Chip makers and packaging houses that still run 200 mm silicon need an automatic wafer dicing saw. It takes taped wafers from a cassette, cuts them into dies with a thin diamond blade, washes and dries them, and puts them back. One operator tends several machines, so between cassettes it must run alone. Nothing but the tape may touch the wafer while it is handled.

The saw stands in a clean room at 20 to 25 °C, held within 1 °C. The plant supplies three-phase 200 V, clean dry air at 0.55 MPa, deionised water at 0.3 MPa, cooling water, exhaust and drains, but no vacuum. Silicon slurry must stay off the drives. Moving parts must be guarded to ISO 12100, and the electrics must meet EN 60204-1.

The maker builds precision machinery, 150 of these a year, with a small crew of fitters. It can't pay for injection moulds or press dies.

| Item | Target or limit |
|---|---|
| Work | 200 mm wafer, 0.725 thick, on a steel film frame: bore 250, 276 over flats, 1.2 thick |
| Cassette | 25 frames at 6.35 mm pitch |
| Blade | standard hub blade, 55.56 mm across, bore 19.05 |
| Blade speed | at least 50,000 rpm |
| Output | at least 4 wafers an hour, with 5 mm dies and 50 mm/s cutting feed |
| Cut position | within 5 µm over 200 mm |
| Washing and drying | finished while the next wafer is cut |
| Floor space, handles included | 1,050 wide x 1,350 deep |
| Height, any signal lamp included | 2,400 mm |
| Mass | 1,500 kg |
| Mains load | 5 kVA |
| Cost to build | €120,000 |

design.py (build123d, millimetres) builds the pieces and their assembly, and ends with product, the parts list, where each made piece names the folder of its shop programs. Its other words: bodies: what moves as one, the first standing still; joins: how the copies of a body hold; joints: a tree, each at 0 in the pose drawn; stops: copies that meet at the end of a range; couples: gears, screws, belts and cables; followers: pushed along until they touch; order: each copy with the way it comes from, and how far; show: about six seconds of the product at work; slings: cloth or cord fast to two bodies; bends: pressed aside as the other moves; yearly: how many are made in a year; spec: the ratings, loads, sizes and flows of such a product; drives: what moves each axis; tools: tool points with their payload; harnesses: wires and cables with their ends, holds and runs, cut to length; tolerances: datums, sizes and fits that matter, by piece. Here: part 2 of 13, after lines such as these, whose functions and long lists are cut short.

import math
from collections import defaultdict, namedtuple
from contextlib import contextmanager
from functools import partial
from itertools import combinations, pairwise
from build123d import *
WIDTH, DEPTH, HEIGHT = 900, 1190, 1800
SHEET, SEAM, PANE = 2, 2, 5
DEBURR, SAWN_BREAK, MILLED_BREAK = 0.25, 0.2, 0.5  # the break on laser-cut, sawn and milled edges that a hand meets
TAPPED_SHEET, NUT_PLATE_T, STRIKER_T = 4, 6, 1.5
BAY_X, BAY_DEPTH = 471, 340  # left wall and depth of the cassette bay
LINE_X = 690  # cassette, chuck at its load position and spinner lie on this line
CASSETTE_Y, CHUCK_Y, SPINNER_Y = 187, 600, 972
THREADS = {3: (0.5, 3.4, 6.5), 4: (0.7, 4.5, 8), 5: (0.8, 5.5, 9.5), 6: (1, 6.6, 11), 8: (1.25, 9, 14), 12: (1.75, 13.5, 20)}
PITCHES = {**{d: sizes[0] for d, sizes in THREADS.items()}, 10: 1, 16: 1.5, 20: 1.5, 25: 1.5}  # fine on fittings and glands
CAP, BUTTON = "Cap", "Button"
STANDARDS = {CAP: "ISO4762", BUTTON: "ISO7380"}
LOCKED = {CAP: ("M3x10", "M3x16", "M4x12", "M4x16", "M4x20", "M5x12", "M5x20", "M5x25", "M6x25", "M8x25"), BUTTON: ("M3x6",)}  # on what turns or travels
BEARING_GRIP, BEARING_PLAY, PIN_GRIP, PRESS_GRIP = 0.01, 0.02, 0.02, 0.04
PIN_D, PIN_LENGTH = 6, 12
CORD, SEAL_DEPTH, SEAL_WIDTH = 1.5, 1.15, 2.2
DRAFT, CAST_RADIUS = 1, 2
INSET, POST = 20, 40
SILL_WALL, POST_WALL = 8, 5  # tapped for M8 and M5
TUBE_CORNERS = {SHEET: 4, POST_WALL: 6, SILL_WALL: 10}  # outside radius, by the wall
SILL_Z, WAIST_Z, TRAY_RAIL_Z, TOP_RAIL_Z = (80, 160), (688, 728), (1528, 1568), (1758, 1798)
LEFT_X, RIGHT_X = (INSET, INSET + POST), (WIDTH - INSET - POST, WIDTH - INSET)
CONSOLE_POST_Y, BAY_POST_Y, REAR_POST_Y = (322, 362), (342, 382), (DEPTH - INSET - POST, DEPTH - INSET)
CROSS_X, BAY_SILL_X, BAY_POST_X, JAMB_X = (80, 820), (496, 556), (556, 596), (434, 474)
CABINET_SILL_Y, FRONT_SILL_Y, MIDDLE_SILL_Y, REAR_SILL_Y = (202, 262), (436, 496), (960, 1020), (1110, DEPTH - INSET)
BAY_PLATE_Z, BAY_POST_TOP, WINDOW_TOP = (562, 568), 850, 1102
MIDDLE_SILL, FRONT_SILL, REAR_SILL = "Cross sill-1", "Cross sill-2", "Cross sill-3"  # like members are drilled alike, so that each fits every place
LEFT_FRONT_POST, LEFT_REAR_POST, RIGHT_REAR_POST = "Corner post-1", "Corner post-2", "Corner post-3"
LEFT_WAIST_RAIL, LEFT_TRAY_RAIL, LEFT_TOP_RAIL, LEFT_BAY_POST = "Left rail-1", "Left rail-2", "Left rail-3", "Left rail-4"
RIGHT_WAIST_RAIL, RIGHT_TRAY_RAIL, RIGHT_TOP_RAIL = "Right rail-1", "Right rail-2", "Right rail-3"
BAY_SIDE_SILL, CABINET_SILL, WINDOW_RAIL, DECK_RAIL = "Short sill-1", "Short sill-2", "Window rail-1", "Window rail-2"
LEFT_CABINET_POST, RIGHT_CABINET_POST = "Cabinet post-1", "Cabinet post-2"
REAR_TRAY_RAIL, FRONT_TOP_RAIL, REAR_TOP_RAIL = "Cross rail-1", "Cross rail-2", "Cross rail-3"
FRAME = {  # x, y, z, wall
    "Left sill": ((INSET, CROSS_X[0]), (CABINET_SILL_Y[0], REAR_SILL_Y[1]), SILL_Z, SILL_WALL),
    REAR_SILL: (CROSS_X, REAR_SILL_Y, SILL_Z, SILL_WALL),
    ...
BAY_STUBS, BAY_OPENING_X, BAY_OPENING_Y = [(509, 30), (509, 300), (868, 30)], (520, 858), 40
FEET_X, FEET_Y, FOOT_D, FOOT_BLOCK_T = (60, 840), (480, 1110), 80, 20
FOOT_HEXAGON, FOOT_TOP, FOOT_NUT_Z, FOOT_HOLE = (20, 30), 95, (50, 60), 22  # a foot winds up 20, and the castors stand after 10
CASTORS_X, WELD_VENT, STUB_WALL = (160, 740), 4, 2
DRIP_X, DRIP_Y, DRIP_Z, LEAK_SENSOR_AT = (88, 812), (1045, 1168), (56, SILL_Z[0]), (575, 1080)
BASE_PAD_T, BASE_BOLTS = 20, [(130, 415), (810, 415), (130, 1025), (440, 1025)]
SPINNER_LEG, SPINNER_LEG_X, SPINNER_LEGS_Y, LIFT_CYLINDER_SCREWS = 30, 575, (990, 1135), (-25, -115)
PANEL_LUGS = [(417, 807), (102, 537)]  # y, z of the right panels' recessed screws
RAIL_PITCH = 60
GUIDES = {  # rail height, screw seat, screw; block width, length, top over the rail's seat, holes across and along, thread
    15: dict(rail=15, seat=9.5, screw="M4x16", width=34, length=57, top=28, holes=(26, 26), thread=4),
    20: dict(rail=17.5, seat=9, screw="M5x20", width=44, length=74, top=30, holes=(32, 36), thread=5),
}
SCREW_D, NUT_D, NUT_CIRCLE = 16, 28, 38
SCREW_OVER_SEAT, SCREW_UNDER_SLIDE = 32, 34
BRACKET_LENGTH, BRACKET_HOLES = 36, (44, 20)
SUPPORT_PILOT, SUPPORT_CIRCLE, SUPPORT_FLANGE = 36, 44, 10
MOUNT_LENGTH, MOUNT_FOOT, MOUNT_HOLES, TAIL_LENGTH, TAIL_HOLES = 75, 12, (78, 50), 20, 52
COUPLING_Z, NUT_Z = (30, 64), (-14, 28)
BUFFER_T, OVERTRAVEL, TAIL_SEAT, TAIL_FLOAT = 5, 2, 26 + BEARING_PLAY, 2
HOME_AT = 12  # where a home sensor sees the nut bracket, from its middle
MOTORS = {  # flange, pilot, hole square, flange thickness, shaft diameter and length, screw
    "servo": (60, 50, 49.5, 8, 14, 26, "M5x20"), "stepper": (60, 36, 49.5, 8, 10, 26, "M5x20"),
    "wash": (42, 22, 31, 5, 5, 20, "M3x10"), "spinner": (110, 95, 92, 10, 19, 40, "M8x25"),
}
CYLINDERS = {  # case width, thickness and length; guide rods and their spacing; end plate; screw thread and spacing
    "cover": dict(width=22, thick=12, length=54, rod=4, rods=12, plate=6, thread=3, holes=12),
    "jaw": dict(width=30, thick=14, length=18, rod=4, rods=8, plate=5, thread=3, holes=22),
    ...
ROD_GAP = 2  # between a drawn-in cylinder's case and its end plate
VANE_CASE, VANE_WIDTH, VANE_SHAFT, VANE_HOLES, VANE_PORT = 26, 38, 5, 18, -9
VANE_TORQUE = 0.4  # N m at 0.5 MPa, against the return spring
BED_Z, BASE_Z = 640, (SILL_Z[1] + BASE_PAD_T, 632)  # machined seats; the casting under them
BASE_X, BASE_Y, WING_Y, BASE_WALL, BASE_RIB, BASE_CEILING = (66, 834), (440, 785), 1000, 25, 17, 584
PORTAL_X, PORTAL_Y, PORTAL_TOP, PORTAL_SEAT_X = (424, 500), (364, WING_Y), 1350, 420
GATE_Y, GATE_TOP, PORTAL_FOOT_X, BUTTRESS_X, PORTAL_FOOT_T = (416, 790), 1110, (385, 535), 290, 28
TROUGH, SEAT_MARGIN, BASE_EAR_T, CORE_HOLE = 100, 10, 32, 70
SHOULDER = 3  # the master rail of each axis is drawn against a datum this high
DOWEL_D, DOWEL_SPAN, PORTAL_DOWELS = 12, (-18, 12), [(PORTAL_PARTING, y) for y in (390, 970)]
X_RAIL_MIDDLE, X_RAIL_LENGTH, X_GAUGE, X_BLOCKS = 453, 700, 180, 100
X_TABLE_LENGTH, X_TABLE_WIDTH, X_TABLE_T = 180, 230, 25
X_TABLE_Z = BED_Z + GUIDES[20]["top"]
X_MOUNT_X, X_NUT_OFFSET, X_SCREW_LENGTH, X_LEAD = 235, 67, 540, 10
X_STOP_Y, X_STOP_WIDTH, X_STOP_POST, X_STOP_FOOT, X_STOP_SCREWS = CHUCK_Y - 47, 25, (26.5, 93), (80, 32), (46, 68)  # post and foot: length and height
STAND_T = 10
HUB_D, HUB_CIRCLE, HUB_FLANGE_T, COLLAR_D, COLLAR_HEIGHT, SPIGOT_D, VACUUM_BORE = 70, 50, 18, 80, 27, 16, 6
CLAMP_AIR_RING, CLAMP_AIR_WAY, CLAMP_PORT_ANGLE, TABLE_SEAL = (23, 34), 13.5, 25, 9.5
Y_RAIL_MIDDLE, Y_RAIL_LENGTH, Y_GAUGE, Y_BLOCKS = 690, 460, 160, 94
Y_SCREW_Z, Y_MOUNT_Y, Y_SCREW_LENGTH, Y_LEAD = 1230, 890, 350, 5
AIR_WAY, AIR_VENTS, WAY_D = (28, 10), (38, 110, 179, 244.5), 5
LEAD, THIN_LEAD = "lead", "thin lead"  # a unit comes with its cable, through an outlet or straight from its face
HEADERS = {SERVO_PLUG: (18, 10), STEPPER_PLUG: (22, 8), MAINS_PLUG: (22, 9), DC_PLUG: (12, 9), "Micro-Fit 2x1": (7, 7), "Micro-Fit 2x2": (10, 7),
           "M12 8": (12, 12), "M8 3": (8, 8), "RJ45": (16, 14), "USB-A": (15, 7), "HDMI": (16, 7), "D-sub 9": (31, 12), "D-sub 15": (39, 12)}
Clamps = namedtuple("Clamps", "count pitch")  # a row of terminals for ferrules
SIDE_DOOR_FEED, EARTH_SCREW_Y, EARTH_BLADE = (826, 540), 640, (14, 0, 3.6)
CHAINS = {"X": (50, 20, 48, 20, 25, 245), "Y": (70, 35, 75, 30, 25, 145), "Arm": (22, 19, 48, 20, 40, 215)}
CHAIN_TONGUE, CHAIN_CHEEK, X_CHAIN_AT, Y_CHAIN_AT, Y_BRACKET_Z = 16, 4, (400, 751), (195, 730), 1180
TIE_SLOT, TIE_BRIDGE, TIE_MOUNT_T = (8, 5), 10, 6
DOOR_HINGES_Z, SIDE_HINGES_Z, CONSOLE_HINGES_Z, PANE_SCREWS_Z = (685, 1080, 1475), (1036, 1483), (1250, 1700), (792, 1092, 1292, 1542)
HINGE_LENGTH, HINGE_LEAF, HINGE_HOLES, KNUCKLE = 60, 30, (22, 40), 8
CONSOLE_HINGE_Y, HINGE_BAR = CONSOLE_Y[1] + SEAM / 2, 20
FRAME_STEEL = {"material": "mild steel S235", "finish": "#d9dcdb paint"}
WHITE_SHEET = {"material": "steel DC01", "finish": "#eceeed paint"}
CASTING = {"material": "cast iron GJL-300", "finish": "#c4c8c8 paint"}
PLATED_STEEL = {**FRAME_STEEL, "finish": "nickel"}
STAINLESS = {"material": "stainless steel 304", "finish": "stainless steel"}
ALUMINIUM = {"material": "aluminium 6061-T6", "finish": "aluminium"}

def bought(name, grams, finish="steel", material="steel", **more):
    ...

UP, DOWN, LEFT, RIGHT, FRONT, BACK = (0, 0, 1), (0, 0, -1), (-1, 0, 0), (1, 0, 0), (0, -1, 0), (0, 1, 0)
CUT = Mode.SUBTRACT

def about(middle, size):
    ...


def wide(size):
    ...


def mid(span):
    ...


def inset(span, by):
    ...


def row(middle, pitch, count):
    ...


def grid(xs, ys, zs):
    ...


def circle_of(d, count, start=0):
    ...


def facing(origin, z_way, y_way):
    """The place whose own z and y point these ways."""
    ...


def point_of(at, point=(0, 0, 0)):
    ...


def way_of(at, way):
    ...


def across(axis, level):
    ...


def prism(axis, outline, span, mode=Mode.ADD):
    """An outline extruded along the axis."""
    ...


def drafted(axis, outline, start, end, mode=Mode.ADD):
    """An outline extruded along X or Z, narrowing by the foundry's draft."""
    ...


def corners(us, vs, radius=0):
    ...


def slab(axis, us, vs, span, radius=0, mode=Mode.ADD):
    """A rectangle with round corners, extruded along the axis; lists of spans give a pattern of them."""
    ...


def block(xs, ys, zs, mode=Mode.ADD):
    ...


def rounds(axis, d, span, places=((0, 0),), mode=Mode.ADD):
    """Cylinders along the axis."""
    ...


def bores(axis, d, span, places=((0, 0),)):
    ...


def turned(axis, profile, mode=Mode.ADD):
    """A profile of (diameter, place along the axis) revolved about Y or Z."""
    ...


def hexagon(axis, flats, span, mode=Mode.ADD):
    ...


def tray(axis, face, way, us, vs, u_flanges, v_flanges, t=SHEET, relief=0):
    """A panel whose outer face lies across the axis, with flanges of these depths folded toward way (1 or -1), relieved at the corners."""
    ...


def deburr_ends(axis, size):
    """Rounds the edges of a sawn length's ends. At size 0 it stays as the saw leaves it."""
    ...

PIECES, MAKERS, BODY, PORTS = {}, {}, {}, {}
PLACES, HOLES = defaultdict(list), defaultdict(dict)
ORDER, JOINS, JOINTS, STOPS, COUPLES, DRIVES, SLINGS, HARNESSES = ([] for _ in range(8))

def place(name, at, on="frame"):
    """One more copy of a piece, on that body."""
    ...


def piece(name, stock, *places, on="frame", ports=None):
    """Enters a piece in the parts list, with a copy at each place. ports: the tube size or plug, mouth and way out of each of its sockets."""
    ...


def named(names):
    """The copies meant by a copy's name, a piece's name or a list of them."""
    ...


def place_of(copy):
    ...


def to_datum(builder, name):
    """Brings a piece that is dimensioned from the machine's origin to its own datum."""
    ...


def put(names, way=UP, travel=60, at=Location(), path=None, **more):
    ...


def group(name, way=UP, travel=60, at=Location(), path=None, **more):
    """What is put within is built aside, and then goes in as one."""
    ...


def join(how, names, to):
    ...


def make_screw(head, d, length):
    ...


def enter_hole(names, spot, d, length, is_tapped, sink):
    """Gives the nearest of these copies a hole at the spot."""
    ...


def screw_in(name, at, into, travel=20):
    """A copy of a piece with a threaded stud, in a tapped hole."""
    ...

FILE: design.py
def fasten(size, way, seats, through, into, sink=0, head=CAP, at=Location(), singly=False, travel=0, then=None):
    """Screws whose heads bear at the seats and look toward way. They clear the pieces 'through', the first counterbored by sink, and are tapped 'into' the last."""
    d, length = map(int, size[1:].split("x"))
    name, screws = f"{head} screw {size}", []
    if name not in PIECES:
        patch = " with nylon locking patch" * (size in LOCKED[head])
        piece(name, {"bought": f"{STANDARDS[head]} {size}{patch}", **(STAINLESS if d < 8 else {})})(partial(make_screw, head, d, length))
    layers = [through] if isinstance(through, str) else list(through)
    for seat in seats:
        spot = at * Plane(seat, z_dir=way).location
        for k, layer in enumerate(layers + [into]):
            copy = enter_hole(layer, spot, d, length, k == len(layers), 0 if k else sink)
        screws.append(place(name, spot, BODY[copy]))
    for step in screws if singly else [screws]:
        out = travel or length + sink + 1
        put(step, way, out, at, then and [way_of(at, Vector(way) * out), *then])
    return screws


def screw_holes(name):
    """The piece's clearance holes, counterbores and tapped holes: the tap goes two pitches past the screw, and the drill two more."""
    drills = []
    for (seat, way), (d, length, is_tapped, sink) in HOLES[name].items():
        pitch = PITCHES[d]
        steps = [(d, -length - 2 * pitch, 0), (d - pitch, -length - 4 * pitch, -length - 2 * pitch)] if is_tapped else [(THREADS[d][1], -length, 0), (THREADS[d][2], 0, sink)]
        drills += [Solid.make_cylinder(size / 2, end - start, Plane(seat, z_dir=way).offset(start)) for size, start, end in steps if end > start]
    add(drills, mode=CUT)


def joint(kind, name, on, at, axis, span=None, **more):
    """A hinge or slide that moves the body of the same name."""
    JOINTS.append({"name": name, "type": kind, "on": on, "moves": name, "at": list(at), "axis": list(axis), **({"range": list(span)} if span else {}), **more})


def stop(name, value, moving, fixed):
    STOPS.append({"joint": name, "at": value, "between": [named(moving)[0], named(fixed)[0]]})


def drive(name, by, rated, peak, speed, brake=False):
    DRIVES.append({"joint": name, "by": named(by), "rated": rated, "peak": peak, "speed": speed, "brake": brake})


def thread(d, pitch, start, end, male=False, **more):
    return {"male": male, "d": d, "pitch": pitch, "from": list(start), "to": list(end), **more}


def tapped(d, mouths, way, depth):
    """The tapped holes of a bought unit."""
    return [thread(d, THREADS[d][0], mouth, Vector(mouth) + Vector(way) * depth) for mouth in mouths]


def stud(d, length):
    """The thread of a bought part that is screwed in; it points to -z from the face that bears."""
    return [thread(d, PITCHES[d], (0, 0, 0), (0, 0, -length), True)]


# ======== Seals, fittings, ties and energy chains that several modules share
def o_ring(bore):
    Torus((bore + CORD) / 2, CORD / 2)


def o_ring_stock(bore):
    return {"bought": f"ORING {bore}x{CORD}", "material": "rubber FKM"}


def seal(name, at, on):
    """An O-ring in a groove that lies under z = 0."""
    put(place(name, at * Pos(0, 0, -SEAL_DEPTH / 2), on), UP, 10, at)


@piece("Port seal", o_ring_stock(WAY_D))
def make_port_seal():
    with BuildPart() as p:
        o_ring(WAY_D)
    return p.part


@piece("Table seal", o_ring_stock(TABLE_SEAL))
def make_table_seal():
    with BuildPart() as p:
        o_ring(TABLE_SEAL)
    return p.part


@piece("Spigot seal", o_ring_stock(SPIGOT_D))
def make_spigot_seal():
    with BuildPart() as p:
        o_ring(SPIGOT_D)
    return p.part


@piece("Clamp air seal", o_ring_stock(CLAMP_AIR_RING[1]))
def make_clamp_air_seal():
    with BuildPart() as p:
        o_ring(CLAMP_AIR_RING[1])
    return p.part


def push_in_fitting(tube, length):
    hexagon("Z", tube + 4, (0, length - 3))
    turned("Z", [(0, -4), (5, -4), (5, 0), (tube + 2, 0), (tube + 2, length - 1), (tube + 4, length - 1), (tube + 4, length), (0, length)])
    turned("Z", [(0, -4), (2.5, -4), (2.5, 4), (tube, 4), (tube, length), (0, length)], CUT)


@piece("Hose fitting", bought("compact push-in fitting M5 for tube 6, metal collet for 7 MPa, with gasket", 4, **STAINLESS, threads=stud(5, 4)), ports={"tube": (6, (0, 0, 18), UP)})
def make_hose_fitting():
    with BuildPart() as p:
        push_in_fitting(6, 18)
    return p.part


@piece("Air fitting", bought("push-in fitting M5 for tube 4, with gasket", 3, **STAINLESS, threads=stud(5, 4)), ports={"tube": (4, (0, 0, 16), UP)})
def make_air_fitting():
    with BuildPart() as p:
        push_in_fitting(4, 16)
    return p.part


def socket_place(kind, mouth, way, row=None):
    """Its z is the way out, and its x runs along the row of pins."""
    return Plane(mouth, row or (RIGHT if isinstance(kind, Clamps) or way[2] else UP), way).location


def sockets(name):
    """A bought unit's push-in sockets with their collets, its cable outlets, its headers and its terminals."""
    inward = (Align.CENTER, Align.CENTER, Align.MAX)
    for kind, *where in PORTS[name].values():
        with Locations(socket_place(kind, *where)):
            if kind == LEAD:
                Cylinder(6, 6, align=inward)
            elif kind in HEADERS:
                Box(*HEADERS[kind], 6, align=inward)
            elif isinstance(kind, Clamps):
                with GridLocations(kind.pitch, 0, kind.count, 1):
                    Box(0.7 * kind.pitch, 0.7 * kind.pitch, 4, align=inward, mode=CUT)
            elif kind != THIN_LEAD:
                Cylinder(kind / 2 + 2, 6, align=inward)
                Cylinder(0.4 * kind, 10, align=inward, mode=CUT)


def lead(mouth, way):
    return {"lead": (THIN_LEAD, mouth, way)}


@piece("Tie mount", bought("cable tie saddle with stud M4", 2, "black plastic", "PA6", threads=stud(4, 5)))
def make_tie_mount():
    """The bundle lies on it along x."""
    with BuildPart() as p:
        slab("Z", wide(16), wide(10), (0, TIE_MOUNT_T), 2)
        block(wide(6), wide(10), (1.5, TIE_MOUNT_T - 2), CUT)
        rounds("Z", 4, (-5, 0))
    return p.part


@piece("Nut plate", {**STAINLESS, "threads": tapped(4, grid(0, 0, wide(HINGE_HOLES[1])), BACK, NUT_PLATE_T)})
def make_nut_plate():
    """Takes the threads behind a pane or a thin wall; welded on end, it is a bar for a cable tie."""
    with BuildPart() as p:
        slab("Y", wide(16), wide(HINGE_LENGTH), (0, NUT_PLATE_T), 2)
        bores("Y", 4, (0, NUT_PLATE_T), [(0, z) for z in wide(HINGE_HOLES[1])])  # M4
    return p.part


@piece("Parallel pin", {"bought": f"ISO2338 {PIN_D}x{PIN_LENGTH}"})
def make_parallel_pin():
    with BuildPart() as p:
        rounds("Z", PIN_D, (0, PIN_LENGTH))
    return p.part


@piece("Magnetic catch", bought("magnetic touch latch 30 x 12 x 25, 30 N, push or pull to open", 18, "black plastic", "ABS"))
def make_magnetic_catch():
    with BuildPart() as p:
        slab("Z", wide(30), (-12, 0), (0, 25), 1.5)
        screw_holes("Magnetic catch")
    return p.part


def fit_catch(at, into):
    catch = place("Magnetic catch", at, BODY[named(into)[0]])
    put(catch, DOWN, 45, at)
    fasten("M3x16", FRONT, grid(wide(18), -12, 14), catch, into, at=at)
    return catch


@piece("Striker", bought("self-adhesive steel counter plate 20 x 10 for a magnet catch", 2.4, "nickel"))
def make_striker():
    with BuildPart() as p:
        slab("Z", wide(20), wide(10), (0, STRIKER_T), 1.5)
    return p.part


def fit_striker(door, point, way):
    """Gives a door of plastic or aluminium the steel that its magnet and switch need."""
    striker = place("Striker", facing(point, way, UP), BODY[named(door)[0]])
    put(striker, way, 10)
    join("glue", striker, door)
    return striker


@piece("Earth tab", bought("weld-on earth tab 6.3 x 0.8, angled", 2, "copper"))
def make_earth_tab():
    """Its blade points along x."""
    with BuildPart() as p:
        rounds("Z", 8, (0, EARTH_BLADE[2] + 0.4))
        block((0, EARTH_BLADE[0]), wide(6.3), about(EARTH_BLADE[2], 0.8))
    return p.part


def weld_tab(to, point, way):
    """An earth tab that hangs down."""
    tab = place("Earth tab", Plane(point, DOWN, way).location, BODY[named(to)[0]])
    put(tab, way, 10)
    join("weld", tab, to)
    return tab


def chain_run(axis, moving):
    """Half of an energy chain, to the middle of its bend. From the fixed mouth the lower run goes along +x, and the upper one
    comes back above it; each ends in a tongue for its screws."""
    width, height, radius, pitch, lower, upper = CHAINS[axis]
    bend, axle = math.pi * radius / 2, radius + height / 2
    length, floor, side = (upper, 2 * radius, 1) if moving else (lower, 0, -1)
    with BuildSketch(across("Y", -width / 2)) as cheek:
        with Locations((lower, axle)):
            Circle(axle)
            Circle(axle - height, mode=CUT)
        with Locations((lower, axle - height / 7)):
            Rectangle(axle, 2 * axle, align=(Align.MIN, Align.MIN if moving else Align.MAX), mode=Mode.INTERSECT)
        with Locations((lower, floor)):
            Rectangle(length, height, align=(Align.MAX, Align.MIN))
    extrude(cheek.sketch, CHAIN_CHEEK, dir=BACK)
    mirror(about=Plane.XZ)
    bars = []
    for run in row((bend - length) / 2, pitch, int((bend + length) / pitch)):
        turn = side * math.degrees(max(run, 0) / radius)
        bars += [Pos(lower, 0, axle) * Rot(0, turn, 0) * Pos(min(run, 0), 0, side * r) for r in about(radius, height - 3)]
    with Locations(*bars):
        Box(pitch / 2, width - CHAIN_CHEEK, 2)
    block((lower - length - CHAIN_TONGUE, lower - length), wide(width), (floor, floor + 2.5))


def chain_end(axis, at):
    """The mouth of a chain's moving end, on the face that it is screwed to."""
    _, _, radius, _, lower, upper = CHAINS[axis]
    return at * Pos(lower - upper, 0, 2 * radius)


def fit_chain(axis, at, fixed_to, bracket):
    seats = grid(-CHAIN_TONGUE / 2, wide(CHAINS[axis][0] - 10) if CHAINS[axis][0] > 30 else 0, 2.5)
    fixed, rolling = place(f"{axis} chain fixed run", at), place(f"{axis} chain", at, BODY[named(bracket)[0]])
    put([fixed, rolling], in_place="threaded")
    fasten("M4x8", UP, seats, fixed, fixed_to, head=BUTTON, at=at)
    fasten("M4x8", UP, seats, rolling, bracket, head=BUTTON, at=chain_end(axis, at))


# ======== Frame
EARTH_LEADS = {  # length; the cover's tab and the way it faces; the post with its tab. The other covers are bare under their screws' heads
    "Rear upper panel": (280, ((170, DEPTH - SHEET, 1300), FRONT), (LEFT_REAR_POST, (LEFT_X[1], mid(REAR_POST_Y), 1300), RIGHT)),
    "Rear lower panel": (280, ((740, DEPTH - SHEET, 510), FRONT), (RIGHT_REAR_POST, (RIGHT_X[0], mid(REAR_POST_Y), 510), LEFT)),
    "Left lower panel": (280, ((SHEET, 1010, 450), RIGHT), (LEFT_REAR_POST, (mid(LEFT_X), REAR_POST_Y[0], 450), FRONT)),
    "Console cheek-1": (190, ((TAPPED_SHEET, 270, 1745), RIGHT), (LEFT_FRONT_POST, (mid(LEFT_X), CONSOLE_POST_Y[0], 1745), FRONT)),
}


def corner_of(name):
    return Pos(*(span[0] for span in FRAME[name][:3]))


def box_tube(axis, us, vs, span, wall):
    slab(axis, us, vs, span, TUBE_CORNERS[wall])
    slab(axis, inset(us, wall), inset(vs, wall), span, TUBE_CORNERS[wall] - wall, CUT)


def frame_tube(name, vent=False):
    *spans, wall = FRAME[name]
    sizes = [(0, b - a) for a, b in spans]
    along = sizes.index(max(sizes))
    length = sizes.pop(along)
    box_tube("XYZ"[along], *sizes, length, wall)
    if vent:
        bores("Y", WELD_VENT, (0, wall), [(POST / 2, POST / 2)])


def foot_holes(sill, x):
    """The stems of the levelling feet rise into the sill."""
    corner = corner_of(sill).position
    bores("Z", FOOT_HOLE, (0, 2 * SILL_WALL), [(x - corner.X, y - corner.Y) for y in FEET_Y])


@piece("Left sill", FRAME_STEEL, corner_of("Left sill"))
def make_left_sill():
    with BuildPart() as p:
        frame_tube("Left sill")
        foot_holes("Left sill", FEET_X[0])
    return p.part


@piece("Cross sill", FRAME_STEEL, *map(corner_of, (MIDDLE_SILL, FRONT_SILL, REAR_SILL)))
def make_cross_sill(edge_break=SAWN_BREAK):
    with BuildPart() as p:
        frame_tube(MIDDLE_SILL)
        deburr_ends(Axis.X, edge_break)
        screw_holes("Cross sill")
    return p.part


@piece("Right sill", FRAME_STEEL, corner_of("Right sill"))
def make_right_sill():
    with BuildPart() as p:
        frame_tube("Right sill")
        foot_holes("Right sill", FEET_X[1])
        screw_holes("Right sill")
    return p.part


@piece("Short sill", FRAME_STEEL, corner_of(BAY_SIDE_SILL), Pos(CROSS_X[0], CABINET_SILL_Y[1], SILL_Z[0]) * Rot(0, 0, -90))
def make_short_sill():
    with BuildPart() as p:
        frame_tube(BAY_SIDE_SILL)
        screw_holes("Short sill")
    return p.part


@piece("Bay front sill", FRAME_STEEL, corner_of("Bay front sill"))
def make_bay_front_sill():
    with BuildPart() as p:
        frame_tube("Bay front sill")
        screw_holes("Bay front sill")
    return p.part


@piece("Corner post", FRAME_STEEL, *map(corner_of, (LEFT_FRONT_POST, LEFT_REAR_POST, RIGHT_REAR_POST)))
def make_corner_post():
    with BuildPart() as p:
        frame_tube(LEFT_FRONT_POST)
        screw_holes("Corner post")
    return p.part


@piece("Right bay post", FRAME_STEEL, corner_of("Right bay post"))
def make_right_bay_post():
    with BuildPart() as p:
        frame_tube("Right bay post")
        screw_holes("Right bay post")
    return p.part


@piece("Cabinet post", FRAME_STEEL, *map(corner_of, (LEFT_CABINET_POST, RIGHT_CABINET_POST)))
def make_cabinet_post(edge_break=SAWN_BREAK):
    with BuildPart() as p:
        frame_tube(LEFT_CABINET_POST)
        deburr_ends(Axis.Z, edge_break)
        screw_holes("Cabinet post")
    return p.part


@piece("Left rail", FRAME_STEEL, *map(corner_of, (LEFT_WAIST_RAIL, LEFT_TRAY_RAIL, LEFT_TOP_RAIL)), corner_of(LEFT_BAY_POST) * Pos(0, POST, 0) * Rot(90, 0, 0))
def make_left_rail():
    with BuildPart() as p:
        frame_tube(LEFT_WAIST_RAIL)
        screw_holes("Left rail")
    return p.part


@piece("Right rail", FRAME_STEEL, *map(corner_of, (RIGHT_WAIST_RAIL, RIGHT_TRAY_RAIL, RIGHT_TOP_RAIL)))
def make_right_rail():
    with BuildPart() as p:
        frame_tube(RIGHT_WAIST_RAIL)
        screw_holes("Right rail")
    return p.part


@piece("Window rail", FRAME_STEEL, *map(corner_of, (WINDOW_RAIL, DECK_RAIL)))
def make_window_rail():
    with BuildPart() as p:
        frame_tube(WINDOW_RAIL)
        screw_holes("Window rail")
    return p.part


@piece("Console jamb", FRAME_STEEL, corner_of("Console jamb"))
def make_console_jamb():
    with BuildPart() as p:
        frame_tube("Console jamb")
    return p.part


@piece("Cross rail", FRAME_STEEL, *map(corner_of, (REAR_TRAY_RAIL, FRONT_TOP_RAIL, REAR_TOP_RAIL)))
def make_cross_rail():
    with BuildPart() as p:
        frame_tube(REAR_TRAY_RAIL, vent=True)
        screw_holes("Cross rail")
    return p.part


@piece("Front tray rail", FRAME_STEEL, corner_of("Front tray rail"))
def make_front_tray_rail():
    with BuildPart() as p:
        frame_tube("Front tray rail")
        screw_holes("Front tray rail")
    return p.part


@piece("Corner hanger", FRAME_STEEL, corner_of("Corner hanger"))
def make_corner_hanger():
    with BuildPart() as p:
        frame_tube("Corner hanger")
        screw_holes("Corner hanger")
    return p.part


@piece("Bay stub", FRAME_STEEL, *(Pos(x, y, SILL_Z[1]) for x, y in BAY_STUBS))
def make_bay_stub():
    with BuildPart() as p:
        box_tube("Z", wide(20), wide(20), (0, BAY_PLATE_Z[0] - SILL_Z[1]), STUB_WALL)
        bores("Y", WELD_VENT, (0, 10), [(0, 30)])
    return p.part


@piece("Bay top plate", FRAME_STEEL, Pos(BAY_X, 0, BAY_PLATE_Z[0]))
def make_bay_top_plate():
    with BuildPart() as p:
        block((BAY_X + 5, WIDTH - 5), (5, BAY_POST_Y[0]), BAY_PLATE_Z)
        slab("Z", BAY_OPENING_X, (BAY_OPENING_Y, BAY_POST_Y[1]), BAY_PLATE_Z, 4, CUT)
        to_datum(p, "Bay top plate")
        screw_holes("Bay top plate")
    return p.part


@piece("Foot block", {**FRAME_STEEL, "threads": [thread(20, 2.5, (0, 0, 0), (0, 0, FOOT_BLOCK_T))]}, *(Pos(*at) for at in grid(FEET_X, FEET_Y, SILL_Z[0] - FOOT_BLOCK_T)))
def make_foot_block():
    with BuildPart() as p:
        block(wide(50), wide(60), (0, FOOT_BLOCK_T))
        bores("Z", 20, (0, FOOT_BLOCK_T))  # M20
    return p.part


@piece("Drip tray", {**WHITE_SHEET, "finish": FRAME_STEEL["finish"]}, Pos(DRIP_X[0], DRIP_Y[0], DRIP_Z[0]))
def make_drip_tray():
    """Catches what leaks from the fluid panel and the spinner's plumbing; its corners are welded tight"""
    with BuildPart() as p:
        rims = (DRIP_Z[1] - DRIP_Z[0],) * 2
        tray("Z", DRIP_Z[0], 1, DRIP_X, DRIP_Y, rims, rims)
        to_datum(p, "Drip tray")
    return p.part


@piece("Base pad", FRAME_STEEL, *(Pos(x, y, SILL_Z[1]) * Rot(0, 0, 180 * (y > CHUCK_Y)) for x, y in BASE_BOLTS))
def make_base_pad():
    with BuildPart() as p:
        block(wide(50), (-20, 70), (0, BASE_PAD_T))
        screw_holes("Base pad")
    return p.part


@piece("Spinner leg", FRAME_STEEL, *(Pos(SPINNER_LEG_X, y, SILL_Z[1]) for y in SPINNER_LEGS_Y))
def make_spinner_leg():
    with BuildPart() as p:
        block(wide(SPINNER_LEG), wide(SPINNER_LEG), (0, WAIST_Z[1] - SILL_Z[1]))
        bores("X", THREADS[6][1], (5, SPINNER_LEG / 2), [(0, SPINNER_CYLINDER.position.Z + z - SILL_Z[1]) for z in LIFT_CYLINDER_SCREWS])  # for the screws' plain shanks
        screw_holes("Spinner leg")
    return p.part


@piece("Panel lug", FRAME_STEEL, *(Pos(RIGHT_X[1], y, z) for y, z in PANEL_LUGS))
def make_panel_lug():
    with BuildPart() as p:
        block((-5, 0), wide(70), wide(50))
        screw_holes("Panel lug")
    return p.part


@piece("Console hinge bar", FRAME_STEEL, Pos(INSET, CONSOLE_HINGE_Y + HINGE_HOLES[0], mid(CONSOLE_HINGES_Z)))
def make_console_hinge_bar():
    """Brings the console's weight past the side panel to the post"""
    with BuildPart() as p:
        block((SHEET - INSET, 0), wide(HINGE_BAR), wide(CONSOLE_HINGES_Z[1] - CONSOLE_HINGES_Z[0] + HINGE_LENGTH))
        screw_holes("Console hinge bar")
    return p.part


@piece("Levelling foot", bought("levelling foot M20 with lock nut, pad 80", 655, "black plastic", threads=[thread(20, 2.5, (0, 0, FOOT_NUT_Z[1]), (0, 0, FOOT_TOP), True)]), *(Pos(*at) for at in grid(FEET_X, FEET_Y, 0)))
def make_levelling_foot():
    with BuildPart() as p:
        turned("Z", [(0, 0), (FOOT_D, 0), (FOOT_D, 12), (36, FOOT_HEXAGON[0]), (20, FOOT_HEXAGON[0]), (20, FOOT_TOP), (0, FOOT_TOP)])
        hexagon("Z", 24, FOOT_HEXAGON)
        hexagon("Z", 30, FOOT_NUT_Z)  # its lock nut, drawn tight
    return p.part


@piece("Castor", bought("low machine castor 50 with stem M12, 400 kg", 750, threads=stud(12, 15)))
def make_castor():
    """Hangs clear of the floor once the feet are down."""
    with BuildPart() as p:
        rounds("Z", 12, (-15, 0))
        hexagon("Z", 32, (0, 5))
        rounds("Z", 48, (5, 12))
        prism("X", [(-18, 12), (24, 12), (30, 55, 6), (8, 55, 6)], wide(46))
        rounds("X", 50, wide(38), [(20, 45)])
    return p.part


put("Left sill")
for member in list(FRAME)[1:]:
    put(member, UP, 100)
for a, b in combinations(FRAME, 2):
    laps = sorted(min(s[1], t[1]) - max(s[0], t[0]) for s, t in zip(FRAME[a][:3], FRAME[b][:3]))
    if laps[0] == 0 and laps[1] > 10:  # MAG fillets wherever an end meets a side
        join("weld", a, b)
put("Bay stub")
put("Base pad")
put("Spinner leg")
put("Bay top plate")
put("Panel lug", RIGHT)
put("Console hinge bar", LEFT)
put("Foot block", DOWN, 30)
put("Drip tray", DOWN, 30)
join("weld", ["Bay stub-1", "Bay stub-2"], BAY_SIDE_SILL)
join("weld", ["Bay stub-3", "Foot block-3", "Foot block-4"], "Right sill")
join("weld", ["Foot block-1", "Foot block-2"], "Left sill")
join("weld", ["Base pad-1", "Base pad-2"], FRONT_SILL)
join("weld", ["Base pad-3", "Base pad-4", "Spinner leg-1"], MIDDLE_SILL)
join("weld", ["Spinner leg-2", "Drip tray"], REAR_SILL)
join("weld", ["Bay stub", "Panel lug-2", "Right bay post"], "Bay top plate")
join("weld", "Panel lug-1", "Right bay post")
join("weld", "Console hinge bar", LEFT_FRONT_POST)
frame_tabs, cover_tabs = {cover: weld_tab(*post) for cover, (_, _, post) in EARTH_LEADS.items()}, {}
put("Levelling foot", DOWN, 45)
for sill, span in ((FRONT_SILL, FRONT_SILL_Y), (MIDDLE_SILL, MIDDLE_SILL_Y)):
    for seat in grid(CASTORS_X, mid(span), SILL_Z[0]):
        screw_in("Castor", facing(seat, DOWN, BACK), sill)


# ======== Guides, ball screw drives, motors and cylinders that several axes share
def rail_bar(size, length):
    """A profile rail along z, its seat on y = 0."""
    top, half = GUIDES[size]["rail"], size / 2
    side = [(half, 0), (half, 4), (half - 2, 6), (half - 2, top - 7), (half, top - 5), (half, top)]
    prism("Z", side + [(-x, y) for x, y in side[::-1]], wide(length))


def rail_groove(size, length):
    half, top = size / 2 + 0.04, GUIDES[size]["rail"]
    side = [(half, 0), (half, 4.1), (size / 2 - 1.9, 6.1), (size / 2 - 1.9, top - 7.1), (half, top - 5.04), (half, top + 0.04)]
    prism("Z", side + [(-x, y) for x, y in side[::-1]], wide(length), CUT)


def rail_block(size):
    g = GUIDES[size]
    block(wide(g["width"]), (4.5, g["top"]), wide(g["length"] - 18))
    block(wide(g["width"] - 1), (4.5, g["top"] - 1), wide(g["length"]))  # end caps with wipers
    rail_groove(size, g["length"])


def block_holes(size, above=0):
    g = GUIDES[size]
    return grid(wide(g["holes"][0]), g["top"] + above, wide(g["holes"][1]))


def rail_stock(size, length):
    return bought(f"profile rail guide size {size}, rail cut to length", round(length * {15: 1.45, 20: 2.2}[size]))


def block_stock(size, grams):
    return {**rail_stock(size, 0), "grams": grams, "threads": tapped(GUIDES[size]["thread"], block_holes(size), FRONT, 8)}


@piece("Large guide block", block_stock(20, 300))
def make_large_guide_block():
    with BuildPart() as p:
        rail_block(20)
        screw_holes("Large guide block")
    return p.part


@piece("Small guide block", block_stock(15, 180))
def make_small_guide_block():
    with BuildPart() as p:
        rail_block(15)
        screw_holes("Small guide block")
    return p.part


def fit_rails(axis, size, length, into, blocks):
    """Screws down an axis's rails, and runs their blocks on from the end."""
    g, places = GUIDES[size], PLACES[f"{axis} rail"]
    put(f"{axis} rail", BACK, 35, places[0])
    seats = [point_of(at, (0, g["seat"], z)) for at in places for z in row(0, RAIL_PITCH, length // RAIL_PITCH + 1)]
    fasten(g["screw"], way_of(places[0], BACK), seats, f"{axis} rail", into, g["rail"] - g["seat"])
    put(blocks, UP, length + 40, places[0])


def fit_on_blocks(blocks, size, screw, slide, grip, sink):
    places = [place_of(copy) for copy in named(blocks)]
    fasten(screw, way_of(places[0], BACK), [point_of(at, seat) for at in places for seat in block_holes(size, grip)], slide, blocks, sink)


def motor_case(kind, length):
    """The flange's face is z = 0, and the shaft points to -z."""
    size, pilot, holes, flange, shaft = MOTORS[kind][:5]
    slab("Z", wide(size), wide(size), (0, length), 3)
    for sx, sy, _ in grid((-1, 1), (-1, 1), 0):
        block((sx * holes * 0.39, sx * size), (sy * holes * 0.39, sy * size), (flange, length), CUT)
    rounds("Z", pilot - 0.04, (-2, 0))
    bores("Z", shaft + 0.06, (-2, 30))


def motor_shaft(kind):
    rounds("Z", MOTORS[kind][4], (-MOTORS[kind][5], 30))


def fit_motor(kind, case, shaft, at, into):
    _, _, holes, flange, _, reach, screw = MOTORS[kind]
    put([case, shaft], UP, reach + 2, at)
    fasten(screw, UP, grid(wide(holes), wide(holes), flange), case, into, at=at)


def ball_screw(length, tail):
    """Along z toward its motor, with the face of the motor mount at z = 0."""
    end = -SUPPORT_FLANGE - length
    turned("Z", [(0, end), (SCREW_D, end), (SCREW_D, -SUPPORT_FLANGE), (12 + BEARING_GRIP, -SUPPORT_FLANGE), (12 + BEARING_GRIP, 26), (10, 26), (10, 44), (0, 44)])
    if tail:
        rounds("Z", 10 + BEARING_GRIP, (end - 11, end))


def ball_nut():
    flange = (BRACKET_LENGTH / 2, NUT_Z[1])
    rounds("Z", 48, flange)
    block(wide(48), wide(40), flange, Mode.INTERSECT)
    rounds("Z", NUT_D - 0.04, NUT_Z)
    bores("Z", SCREW_D + 0.06, NUT_Z)


def nut_housing():
    block(wide(58), (-22, SCREW_UNDER_SLIDE), wide(BRACKET_LENGTH))
    bores("Z", NUT_D, wide(BRACKET_LENGTH))

def coupling(motor_bore, d=30):
    a, b = COUPLING_Z
    turned("Z", [(10, a), (d, a), (d, a + 12), (d - 4, a + 12), (d - 4, b - 12), (d, b - 12), (d, b), (motor_bore, b), (motor_bore, mid(COUPLING_Z)), (10, mid(COUPLING_Z))])


SERVO = "AC servo motor 400 W 200 V, 1.27 N m, flange 60, with absolute encoder"
STEPPER = "stepper motor flange 60, 1.2 N m, with encoder"
BRAKED_STEPPER = "stepper motor flange 60, 1.2 N m, with encoder and 0.8 N m brake"
SUPPORT = "screw support unit FK12, paired angular contact bearings with lock nut"


def motor_mount():
    """Holds the screw's fixed bearing and the motor in line; the window reaches the coupling."""
    seat = -SCREW_OVER_SEAT
    block(wide(62), (seat, 31), (0, MOUNT_LENGTH))
    block(wide(92), (seat, seat + MOUNT_FOOT), (0, MOUNT_LENGTH))
    bores("Z", SUPPORT_PILOT, (0, MOUNT_LENGTH))
    slab("Y", wide(28), COUPLING_Z, (0, 31), 6, CUT)


@piece("Motor mount", ALUMINIUM)
def make_motor_mount():
    """Counterbored for the servo's pilot."""
    with BuildPart() as p:
        motor_mount()
        bores("Z", MOTORS["servo"][1], (MOUNT_LENGTH - 3, MOUNT_LENGTH))
        screw_holes("Motor mount")
    return p.part


@piece("Stepper mount", ALUMINIUM)
def make_stepper_mount():
    """One bore centres both the bearing and the stepper's pilot."""
    with BuildPart() as p:
        motor_mount()
        screw_holes("Stepper mount")
    return p.part


@piece("Nut bracket", PLATED_STEEL)
def make_nut_bracket():
    """Of steel, so that the home sensor 2 under it has its full range of 4."""
    with BuildPart() as p:
        nut_housing()
        screw_holes("Nut bracket")
    return p.part


@piece("Tail block", ALUMINIUM)
def make_tail_block():
    """The floating end: the bearing's outer ring slides in its seat as the screw warms."""
    with BuildPart() as p:
        seat = -SCREW_OVER_SEAT
        block(wide(38), (seat, 19), (-TAIL_LENGTH, 0))
        block(wide(66), (seat, seat + MOUNT_FOOT), (-TAIL_LENGTH, 0))
        bores("Z", TAIL_SEAT, (-8 - TAIL_FLOAT, 0))
        bores("Z", 20, (-TAIL_LENGTH, 0))
        screw_holes("Tail block")
    return p.part


@piece("Tail bearing outer", {"bought": "BEARING 6000"})
def make_tail_bearing_outer():
    with BuildPart() as p:
        turned("Z", [(15.2, 0), (26, 0), (26, 8), (15.2, 8)])
    return p.part


@piece("Tail bearing inner", {"bought": "BEARING 6000"})
def make_tail_bearing_inner():
    with BuildPart() as p:
        turned("Z", [(10, 0), (15.1, 0), (15.1, 8), (10, 8)])
    return p.part


@piece("Support housing", bought(SUPPORT, 210, "blackened steel"))
def make_support_housing():
    with BuildPart() as p:
        slab("Z", wide(44), wide(44), (-SUPPORT_FLANGE, 0), 4)
        rounds("Z", SUPPORT_PILOT - 0.04, (0, 17))
        bores("Z", 19.06, (-SUPPORT_FLANGE, 17))
        screw_holes("Support housing")
    return p.part


@piece("Support inner ring", bought(SUPPORT, 50))
def make_support_inner_ring():
    with BuildPart() as p:
        turned("Z", [(12, -SUPPORT_FLANGE), (19, -SUPPORT_FLANGE), (19, 17.05), (22, 17.05), (22, 25), (12, 25)])
    return p.part


@piece("Servo coupling", bought("disc coupling 30 x 34, clamp hubs 10 and 14", 55, "aluminium", "aluminium"))
def make_servo_coupling():
    with BuildPart() as p:
        coupling(MOTORS["servo"][4])
    return p.part


@piece("Stepper coupling", bought("disc coupling 30 x 34, clamp hubs 10 and 10", 55, "aluminium", "aluminium"))
def make_stepper_coupling():
    with BuildPart() as p:
        coupling(MOTORS["stepper"][4])
    return p.part


@piece("End buffer", bought("clamp-on stop collar 16 x 27 x 5, urethane-faced", 6, "#c98a2b plastic", "aluminium"))
def make_end_buffer():
    with BuildPart() as p:
        rounds("Z", NUT_D - 1, (0, BUFFER_T))
        bores("Z", SCREW_D, (0, BUFFER_T))
        block(wide(1), (0, NUT_D), (0, BUFFER_T), CUT)
    return p.part


@piece("Home sensor", bought("flat inductive sensor 28 x 12 x 8, 24 V, range 4", 8, "#e08a1e plastic", "PBT-GF30"), ports=lead((22, 0, 4), RIGHT))
def make_home_sensor():
    """It looks along +z from the origin."""
    with BuildPart() as p:
        slab("Z", (-6, 22), wide(12), (0, 8), 1)
        bores("Z", 8, (7.8, 8))
        screw_holes("Home sensor")
    return p.part


HOME_SENSORS = {}


def fit_home_sensor(axis, at, into):
    sensor = HOME_SENSORS[axis] = place("Home sensor", at, BODY[named(into)[0]])
    put(sensor, UP, 15, at)
    fasten("M3x10", UP, [(15, 0, 4.5)], sensor, into, 3.5, at=at)


@piece("Servo case", bought(SERVO, 1330, "black paint"), ports={"cable": (LEAD, (-34, 0, 95), LEFT)})
def make_servo_case():
    with BuildPart() as p:
        motor_case("servo", 110)
        sockets("Servo case")
        screw_holes("Servo case")
    return p.part


@piece("Servo shaft", bought(SERVO, 68))
def make_servo_shaft():
    with BuildPart() as p:
        motor_shaft("servo")
    return p.part


@piece("Stepper case", bought(STEPPER, 1060, "black paint"), ports={"cable": (LEAD, (-34, 0, 70), LEFT)})
def make_stepper_case():
    with BuildPart() as p:
        motor_case("stepper", 85)
        sockets("Stepper case")
        screw_holes("Stepper case")
    return p.part


@piece("Stepper shaft", bought(STEPPER, 35))
def make_stepper_shaft():
    with BuildPart() as p:
        motor_shaft("stepper")
    return p.part


@piece("Braked stepper case", bought(BRAKED_STEPPER, 1430, "black paint"), ports={"cable": (LEAD, (34, 12, 60), RIGHT)})
def make_braked_stepper_case():
    with BuildPart() as p:
        motor_case("stepper", 110)
        sockets("Braked stepper case")
        screw_holes("Braked stepper case")
    return p.part


@piece("Braked stepper shaft", bought(BRAKED_STEPPER, 35))
def make_braked_stepper_shaft():
    with BuildPart() as p:
        motor_shaft("stepper")
    return p.part


def fit_screw_drive(axis, slide, on, at, nut_at, lead, motor, seat, tail=0, bracket="Nut bracket", path=None, home=False, collars=True, overtravel=OVERTRAVEL):
    """Builds a ball screw with its stop collars, bearings, coupling and motor aside, and screws it to its seat. tail: the screw's length, if its far end has a bearing;
    overtravel: the nut's free run to the collar at the motor's end."""
    rotor, kind = f"{axis.lower()} screw", "servo" if motor == "Servo" else "stepper"
    motor_at, tail_at, foot = at * Pos(0, 0, MOUNT_LENGTH), at * Pos(0, 0, -SUPPORT_FLANGE - tail), MOUNT_FOOT - SCREW_OVER_SEAT
    mount, housing, ring = place("Motor mount" if kind == "servo" else "Stepper mount", at, on), place("Support housing", at, on), place("Support inner ring", at, rotor)
    screw, nut, bracket = place(f"{axis} screw", at, rotor), place("Ball nut" if lead == Y_LEAD else f"{axis} nut", nut_at, slide), place(bracket, nut_at, slide)
    clutch, case, shaft = place(f"{kind.title()} coupling", at, rotor), place(f"{motor} case", motor_at, on), place(f"{motor} shaft", motor_at, rotor)
    slide_joint = next(j for j in JOINTS if j["name"] == slide)
    along = Vector(slide_joint["axis"]).dot(Vector(way_of(at, UP)))
    far, near = sorted((at.inverse() * nut_at).position.Z + along * end for end in slide_joint["range"])
    buffers = [place("End buffer", at * Pos(0, 0, z), rotor) for z in (far + NUT_Z[0] - OVERTRAVEL - BUFFER_T, near + NUT_Z[1] + overtravel) if collars]
    if home:
        fit_home_sensor(axis, at * facing((0, -SCREW_OVER_SEAT, near + HOME_AT), BACK, DOWN), seat)
    with group(f"{axis} drive", BACK, 100, at, path):
        put([screw, nut])
        for buffer, way, travel in zip(buffers, (DOWN, UP), (600, 150)):
            put(buffer, way, travel, at)
        put(bracket, DOWN, 600, nut_at)
        fasten("M5x20", UP, [(x, y, NUT_Z[1]) for x, y in circle_of(NUT_CIRCLE, 4, 45)], nut, bracket, at=nut_at)
        with group(f"{axis} fixed bearing", UP, 60, at):
            put(mount)
            put([housing, ring], DOWN, 30, at)
            fasten("M4x16", DOWN, [(x, y, 4.5 - SUPPORT_FLANGE) for x, y in circle_of(SUPPORT_CIRCLE, 4, 45)], housing, mount, 4.5, at=at)
        put(clutch, UP, 50, at)
        fit_motor(kind, case, shaft, motor_at, mount)
        if tail:
            outer, inner = place("Tail bearing outer", tail_at * Pos(0, 0, -8), on), place("Tail bearing inner", tail_at * Pos(0, 0, -8), rotor)
            end_block = place("Tail block", tail_at, on)
            put([outer, inner], DOWN, 15, at)
            put(end_block, DOWN, 15, at)
            join("press", inner, screw)
    fasten("M6x25", BACK, grid(wide(MOUNT_HOLES[0]), foot, about(MOUNT_LENGTH / 2, MOUNT_HOLES[1])), mount, seat, at=at)
    if tail:
        fasten("M6x25", BACK, grid(wide(TAIL_HOLES), foot, -TAIL_LENGTH / 2), end_block, seat, at=tail_at)
    join("press", ring, screw)
    join("clamp", clutch, [screw, shaft])
    join("clamp", buffers, screw)
    joint("hinge", rotor, on, point_of(at), way_of(at, UP))
    COUPLES.append({"follows": rotor, "drive": slide, "ratio": -along * 360 / lead, "between": [screw, nut], "unit": True})
    return bracket, [case, shaft]


def fit_on_bracket(bracket, screw, slide, grip, sink):
    fasten(screw, BACK, grid(wide(BRACKET_HOLES[0]), SCREW_UNDER_SLIDE + grip, wide(BRACKET_HOLES[1])), slide, bracket, sink, at=place_of(bracket))


def cylinder_case(kind):
    """A guided cylinder that pushes along +z; its front face is z = 0."""
    c = CYLINDERS[kind]
    slab("Z", wide(c["width"]), wide(c["thick"]), (-c["length"], 0), 1.5)
    bores("Z", c["rod"] + 0.06, (2 - c["length"], 0), [(x, 0) for x in wide(c["rods"])])


def cylinder_rods(kind, out=0):
    c = CYLINDERS[kind]
    slab("Z", wide(c["width"] - 2), wide(c["thick"] - 2), (ROD_GAP + out, plate_face(kind, out)), 1.5)
    rounds("Z", c["rod"], (2 - c["length"] + out, ROD_GAP + out), [(x, 0) for x in wide(c["rods"])])


def plate_face(kind, out=0):
    return ROD_GAP + out + CYLINDERS[kind]["plate"]


def plate_holes(kind, beyond=0):
    c = CYLINDERS[kind]
    return grid(wide(c["holes"]), wide(c["rows"]) if "rows" in c else 0, plate_face(kind, beyond))


def case_stock(kind, name, grams, rear_holes=False, side_holes=()):
    c = CYLINDERS[kind]
    holes = {"threads": [*tapped(c["thread"], grid(wide(c["holes"]), 0, -c["length"]), UP, 2.5 * c["thread"]), *side_holes]} if rear_holes else {}
    return bought(name, grams, "aluminium", "aluminium", **holes)


def rods_stock(kind, name, grams, out=0):
    c = CYLINDERS[kind]
    return bought(name, grams, threads=tapped(c["thread"], plate_holes(kind, out), DOWN, c["plate"]))


VANE = f"air double-vane rotary actuator size 15, {VANE_TORQUE} N m, spring return, double shaft, side and base ports"


@piece("Vane actuator case", bought(VANE, 70, "aluminium", "aluminium", threads=tapped(3, grid(0, wide(VANE_HOLES), -VANE_CASE / 2), UP, 7)),
       ports={"side": (4, (VANE_PORT, VANE_WIDTH / 2, VANE_PORT), BACK), "base": (4, (VANE_PORT, VANE_PORT, -VANE_CASE / 2), DOWN)})
def make_vane_actuator_case():
    with BuildPart() as p:
        slab("Y", wide(VANE_CASE), wide(VANE_CASE), wide(VANE_WIDTH), 3)
        bores("Y", VANE_SHAFT + 0.06, wide(VANE_WIDTH))
        bores("Y", 4, (VANE_WIDTH / 2 - 8, VANE_WIDTH / 2), [(VANE_PORT, VANE_PORT)])
        bores("Z", 4, (-VANE_CASE / 2, 8 - VANE_CASE / 2), [(VANE_PORT, VANE_PORT)])
        screw_holes("Vane actuator case")
    return p.part


@piece("Vane actuator shaft", bought(VANE, 7, threads=[hole for y, way in zip(wide(VANE_WIDTH + 2), (BACK, FRONT)) for hole in tapped(3, [(0, y, 0)], way, 7)]))
def make_vane_actuator_shaft():
    with BuildPart() as p:
        rounds("Y", VANE_SHAFT, wide(VANE_WIDTH + 2))
        for side in (-1, 1):
            rounds("Y", 10, (side * (VANE_WIDTH / 2 + 0.05), side * (VANE_WIDTH / 2 + 1)))
        screw_holes("Vane actuator shaft")
    return p.part


def fit_vane(name, on, at, lever, swing, opened=0, cheek=3, screw="M3x10", head=CAP):
    """A vane actuator along y with the lever that straddles it."""
    case, shaft, lever = place("Vane actuator case", at, on), place("Vane actuator shaft", at, name), place(lever, at * Rot(0, opened, 0), name)
    put([case, shaft])
    put(lever, UP, 40, place_of(lever))
    for side in (-1, 1):
        fasten(screw, (0, side, 0), [(0, side * (VANE_WIDTH / 2 + 1 + cheek), 0)], lever, shaft, head=head, at=at)
    joint("hinge", name, on, point_of(at), way_of(at, BACK), (-opened, swing - opened))
    drive(name, [case, shaft], VANE_TORQUE, VANE_TORQUE, 180)
    return case


# ======== Base, X axis, pan and portal
X_SCREW_Z = X_TABLE_Z - SCREW_UNDER_SLIDE
X_DRIVE = facing((X_MOUNT_X, CHUCK_Y, X_SCREW_Z), LEFT, UP)
STAND_X = about(LINE_X, X_TABLE_LENGTH + 2 * STAND_T)
TROUGH_Z = X_SCREW_Z - SCREW_OVER_SEAT
X_CHAIN_UNIT = "energy chain 15 x 42 inside, R48, 21 links, with end brackets"
X_CHAIN = Pos(*X_CHAIN_AT, TROUGH_Z) * Rot(0, 0, 180)
X_LANES = wide(TIE_BRIDGE + TIE_SLOT[1])  # cables and hoses, side by side in the chain
X_TIES = X_CHAIN * Pos(-45, 0, 0), chain_end("X", X_CHAIN) * Pos(-30, 0, 0)
TROUGHS_Y = [(X_STOP_Y - X_STOP_WIDTH / 2 - 0.5, CHUCK_Y + TROUGH / 2), about(X_CHAIN_AT[1] + 3, CHAINS["X"][0] + 14)]
LUG_X, BASE_ENDS = inset(PORTAL_FOOT_X, -SEAT_MARGIN), inset(PORTAL_Y, -SEAT_MARGIN)
INGATE_FLAT = (LUG_X, (BASE_ENDS[0] - 10, BASE_ENDS[0] + 3), (BASE_Z[0] - 10, BASE_Z[0] + 32))  # where the casting's ingate is milled off
X_DATUM, Y_DATUM = CHUCK_Y - X_GAUGE / 2 - 10, Y_SCREW_Z - Y_GAUGE / 2 - 10  # the outer flanks of the front X rail and the lower Y rail
BED_SEATS_Y = [(BASE_ENDS[0], BASE_Y[0]), (X_DATUM, BASE_ENDS[1])]
PORTAL_TROUGH = (GATE_Y[0] + 50, PORTAL_Y[1] + 30), about(Y_SCREW_Z, TROUGH)


def cells(span, count):
    """The rooms that the ribs leave between two walls of the base."""
    start, end = inset(span, BASE_WALL)
    pitch = (end - start + BASE_RIB) / count
    return [(start + k * pitch, start + (k + 1) * pitch - BASE_RIB) for k in range(count)]


def base_rooms():
    """The cored rooms, row by row: the x of each, and the row's y."""
    wing = cells((BASE_Y[1] - BASE_WALL, BASE_ENDS[1]), 1)[0]
    return [(cells(BASE_X, 4), ys) for ys in cells(BASE_Y, 2)] + [(cells((BASE_X[0], LUG_X[1]), 3), wing), (cells(LUG_X, 1), (BASE_ENDS[0] + BASE_WALL, BASE_Y[0]))]


def blend_pads(plane):
    """The foundry's radius round the foot of each pad that stands on this face of a casting."""
    on_plane = faces().filter_by(plane).filter_by(lambda face: plane.contains(face.center(), 0.001))
    fillet([edge for face in on_plane for foot in face.inner_wires() for edge in foot.edges()], CAST_RADIUS)


def base_body(stock=0):
    """The outside as cast, with this much stock on the seats."""
    (left, right), (front, back), (nose, tail), seats = BASE_X, BASE_Y, BASE_ENDS, (BASE_Z[1], BED_Z + stock)
    drafted("Z", [(left, front, 22), (LUG_X[0], front, 8), (LUG_X[0], nose, 16), (LUG_X[1], nose, 16), (LUG_X[1], front, 8), (right, front, 12),
                  (right, back, 22), (LUG_X[1], back, 12), (LUG_X[1], tail, 16), (left, tail, 22)], *BASE_Z)
    for x, y in BASE_BOLTS:
        drafted("Z", corners(about(x, 44), (y - 20, y + 40) if y < CHUCK_Y else (y - 35, y + 20), 8), BASE_Z[0], BASE_Z[0] + BASE_EAR_T + 2)
    for y in about(CHUCK_Y, X_GAUGE):
        drafted("Z", corners(about(X_RAIL_MIDDLE, X_RAIL_LENGTH + 20), about(y, 36), 6), *seats)
    drafted("Z", corners(PORTAL_FOOT_X, (PORTAL_Y[0], GATE_Y[0]), 6), *seats)
    drafted("Z", corners((BUTTRESS_X, PORTAL_FOOT_X[1]), (GATE_Y[1], WING_Y), 6), *seats)
    blend_pads(Plane.XY.offset(BASE_Z[1]))


def base_cores(mode=CUT):
    for xs, ys in base_rooms():
        for span in xs:
            with BuildPart(mode=Mode.PRIVATE) as core:
                drafted("Z", corners(span, ys, 20), BASE_Z[0], BASE_CEILING)
                fillet(core.edges().group_by(Axis.Z)[-1], 8)
            add(core.part, mode=mode)
    rounds("X", CORE_HOLE, BASE_X, [(mid(ys), mid(BASE_Z)) for _, ys in base_rooms()[:3]], mode)


@piece("Base", CASTING, Pos(BASE_X[0], CHUCK_Y, BED_Z))
def make_base():
    """Ribbed bed, open below, with troughs for the ball screw and the energy chain; the core holes in its walls take lifting bars."""
    with BuildPart() as p:
        base_body(SHOULDER)
        base_cores()
        slab("Z", BASE_X, BED_SEATS_Y, (BED_Z, BED_Z + SHOULDER), mode=CUT)
        bores("Z", DOWEL_D - PIN_GRIP, (BED_Z + DOWEL_SPAN[0] - 2, BED_Z), PORTAL_DOWELS)
        slab("Z", BASE_X, TROUGHS_Y, (TROUGH_Z, BED_Z), mode=CUT)
        block(*INGATE_FLAT, CUT)
        chamfer(p.edges().group_by(Axis.Z)[0], MILLED_BREAK)
        to_datum(p, "Base")
        screw_holes("Base")
    return p.part


@piece("X rail", rail_stock(20, X_RAIL_LENGTH), *(facing((X_RAIL_MIDDLE, y, BED_Z), RIGHT, UP) for y in about(CHUCK_Y, X_GAUGE)))
def make_x_rail():
    with BuildPart() as p:
        rail_bar(20, X_RAIL_LENGTH)
        screw_holes("X rail")
    return p.part


@piece("X screw", bought(f"ball screw 16 x {X_LEAD}, {X_SCREW_LENGTH} long, preloaded", 880))
def make_x_screw():
    with BuildPart() as p:
        ball_screw(X_SCREW_LENGTH, tail=True)
    return p.part


@piece("X nut", {**PIECES["X screw"], "grams": 190})
def make_x_nut():
    with BuildPart() as p:
        ball_nut()
        screw_holes("X nut")
    return p.part
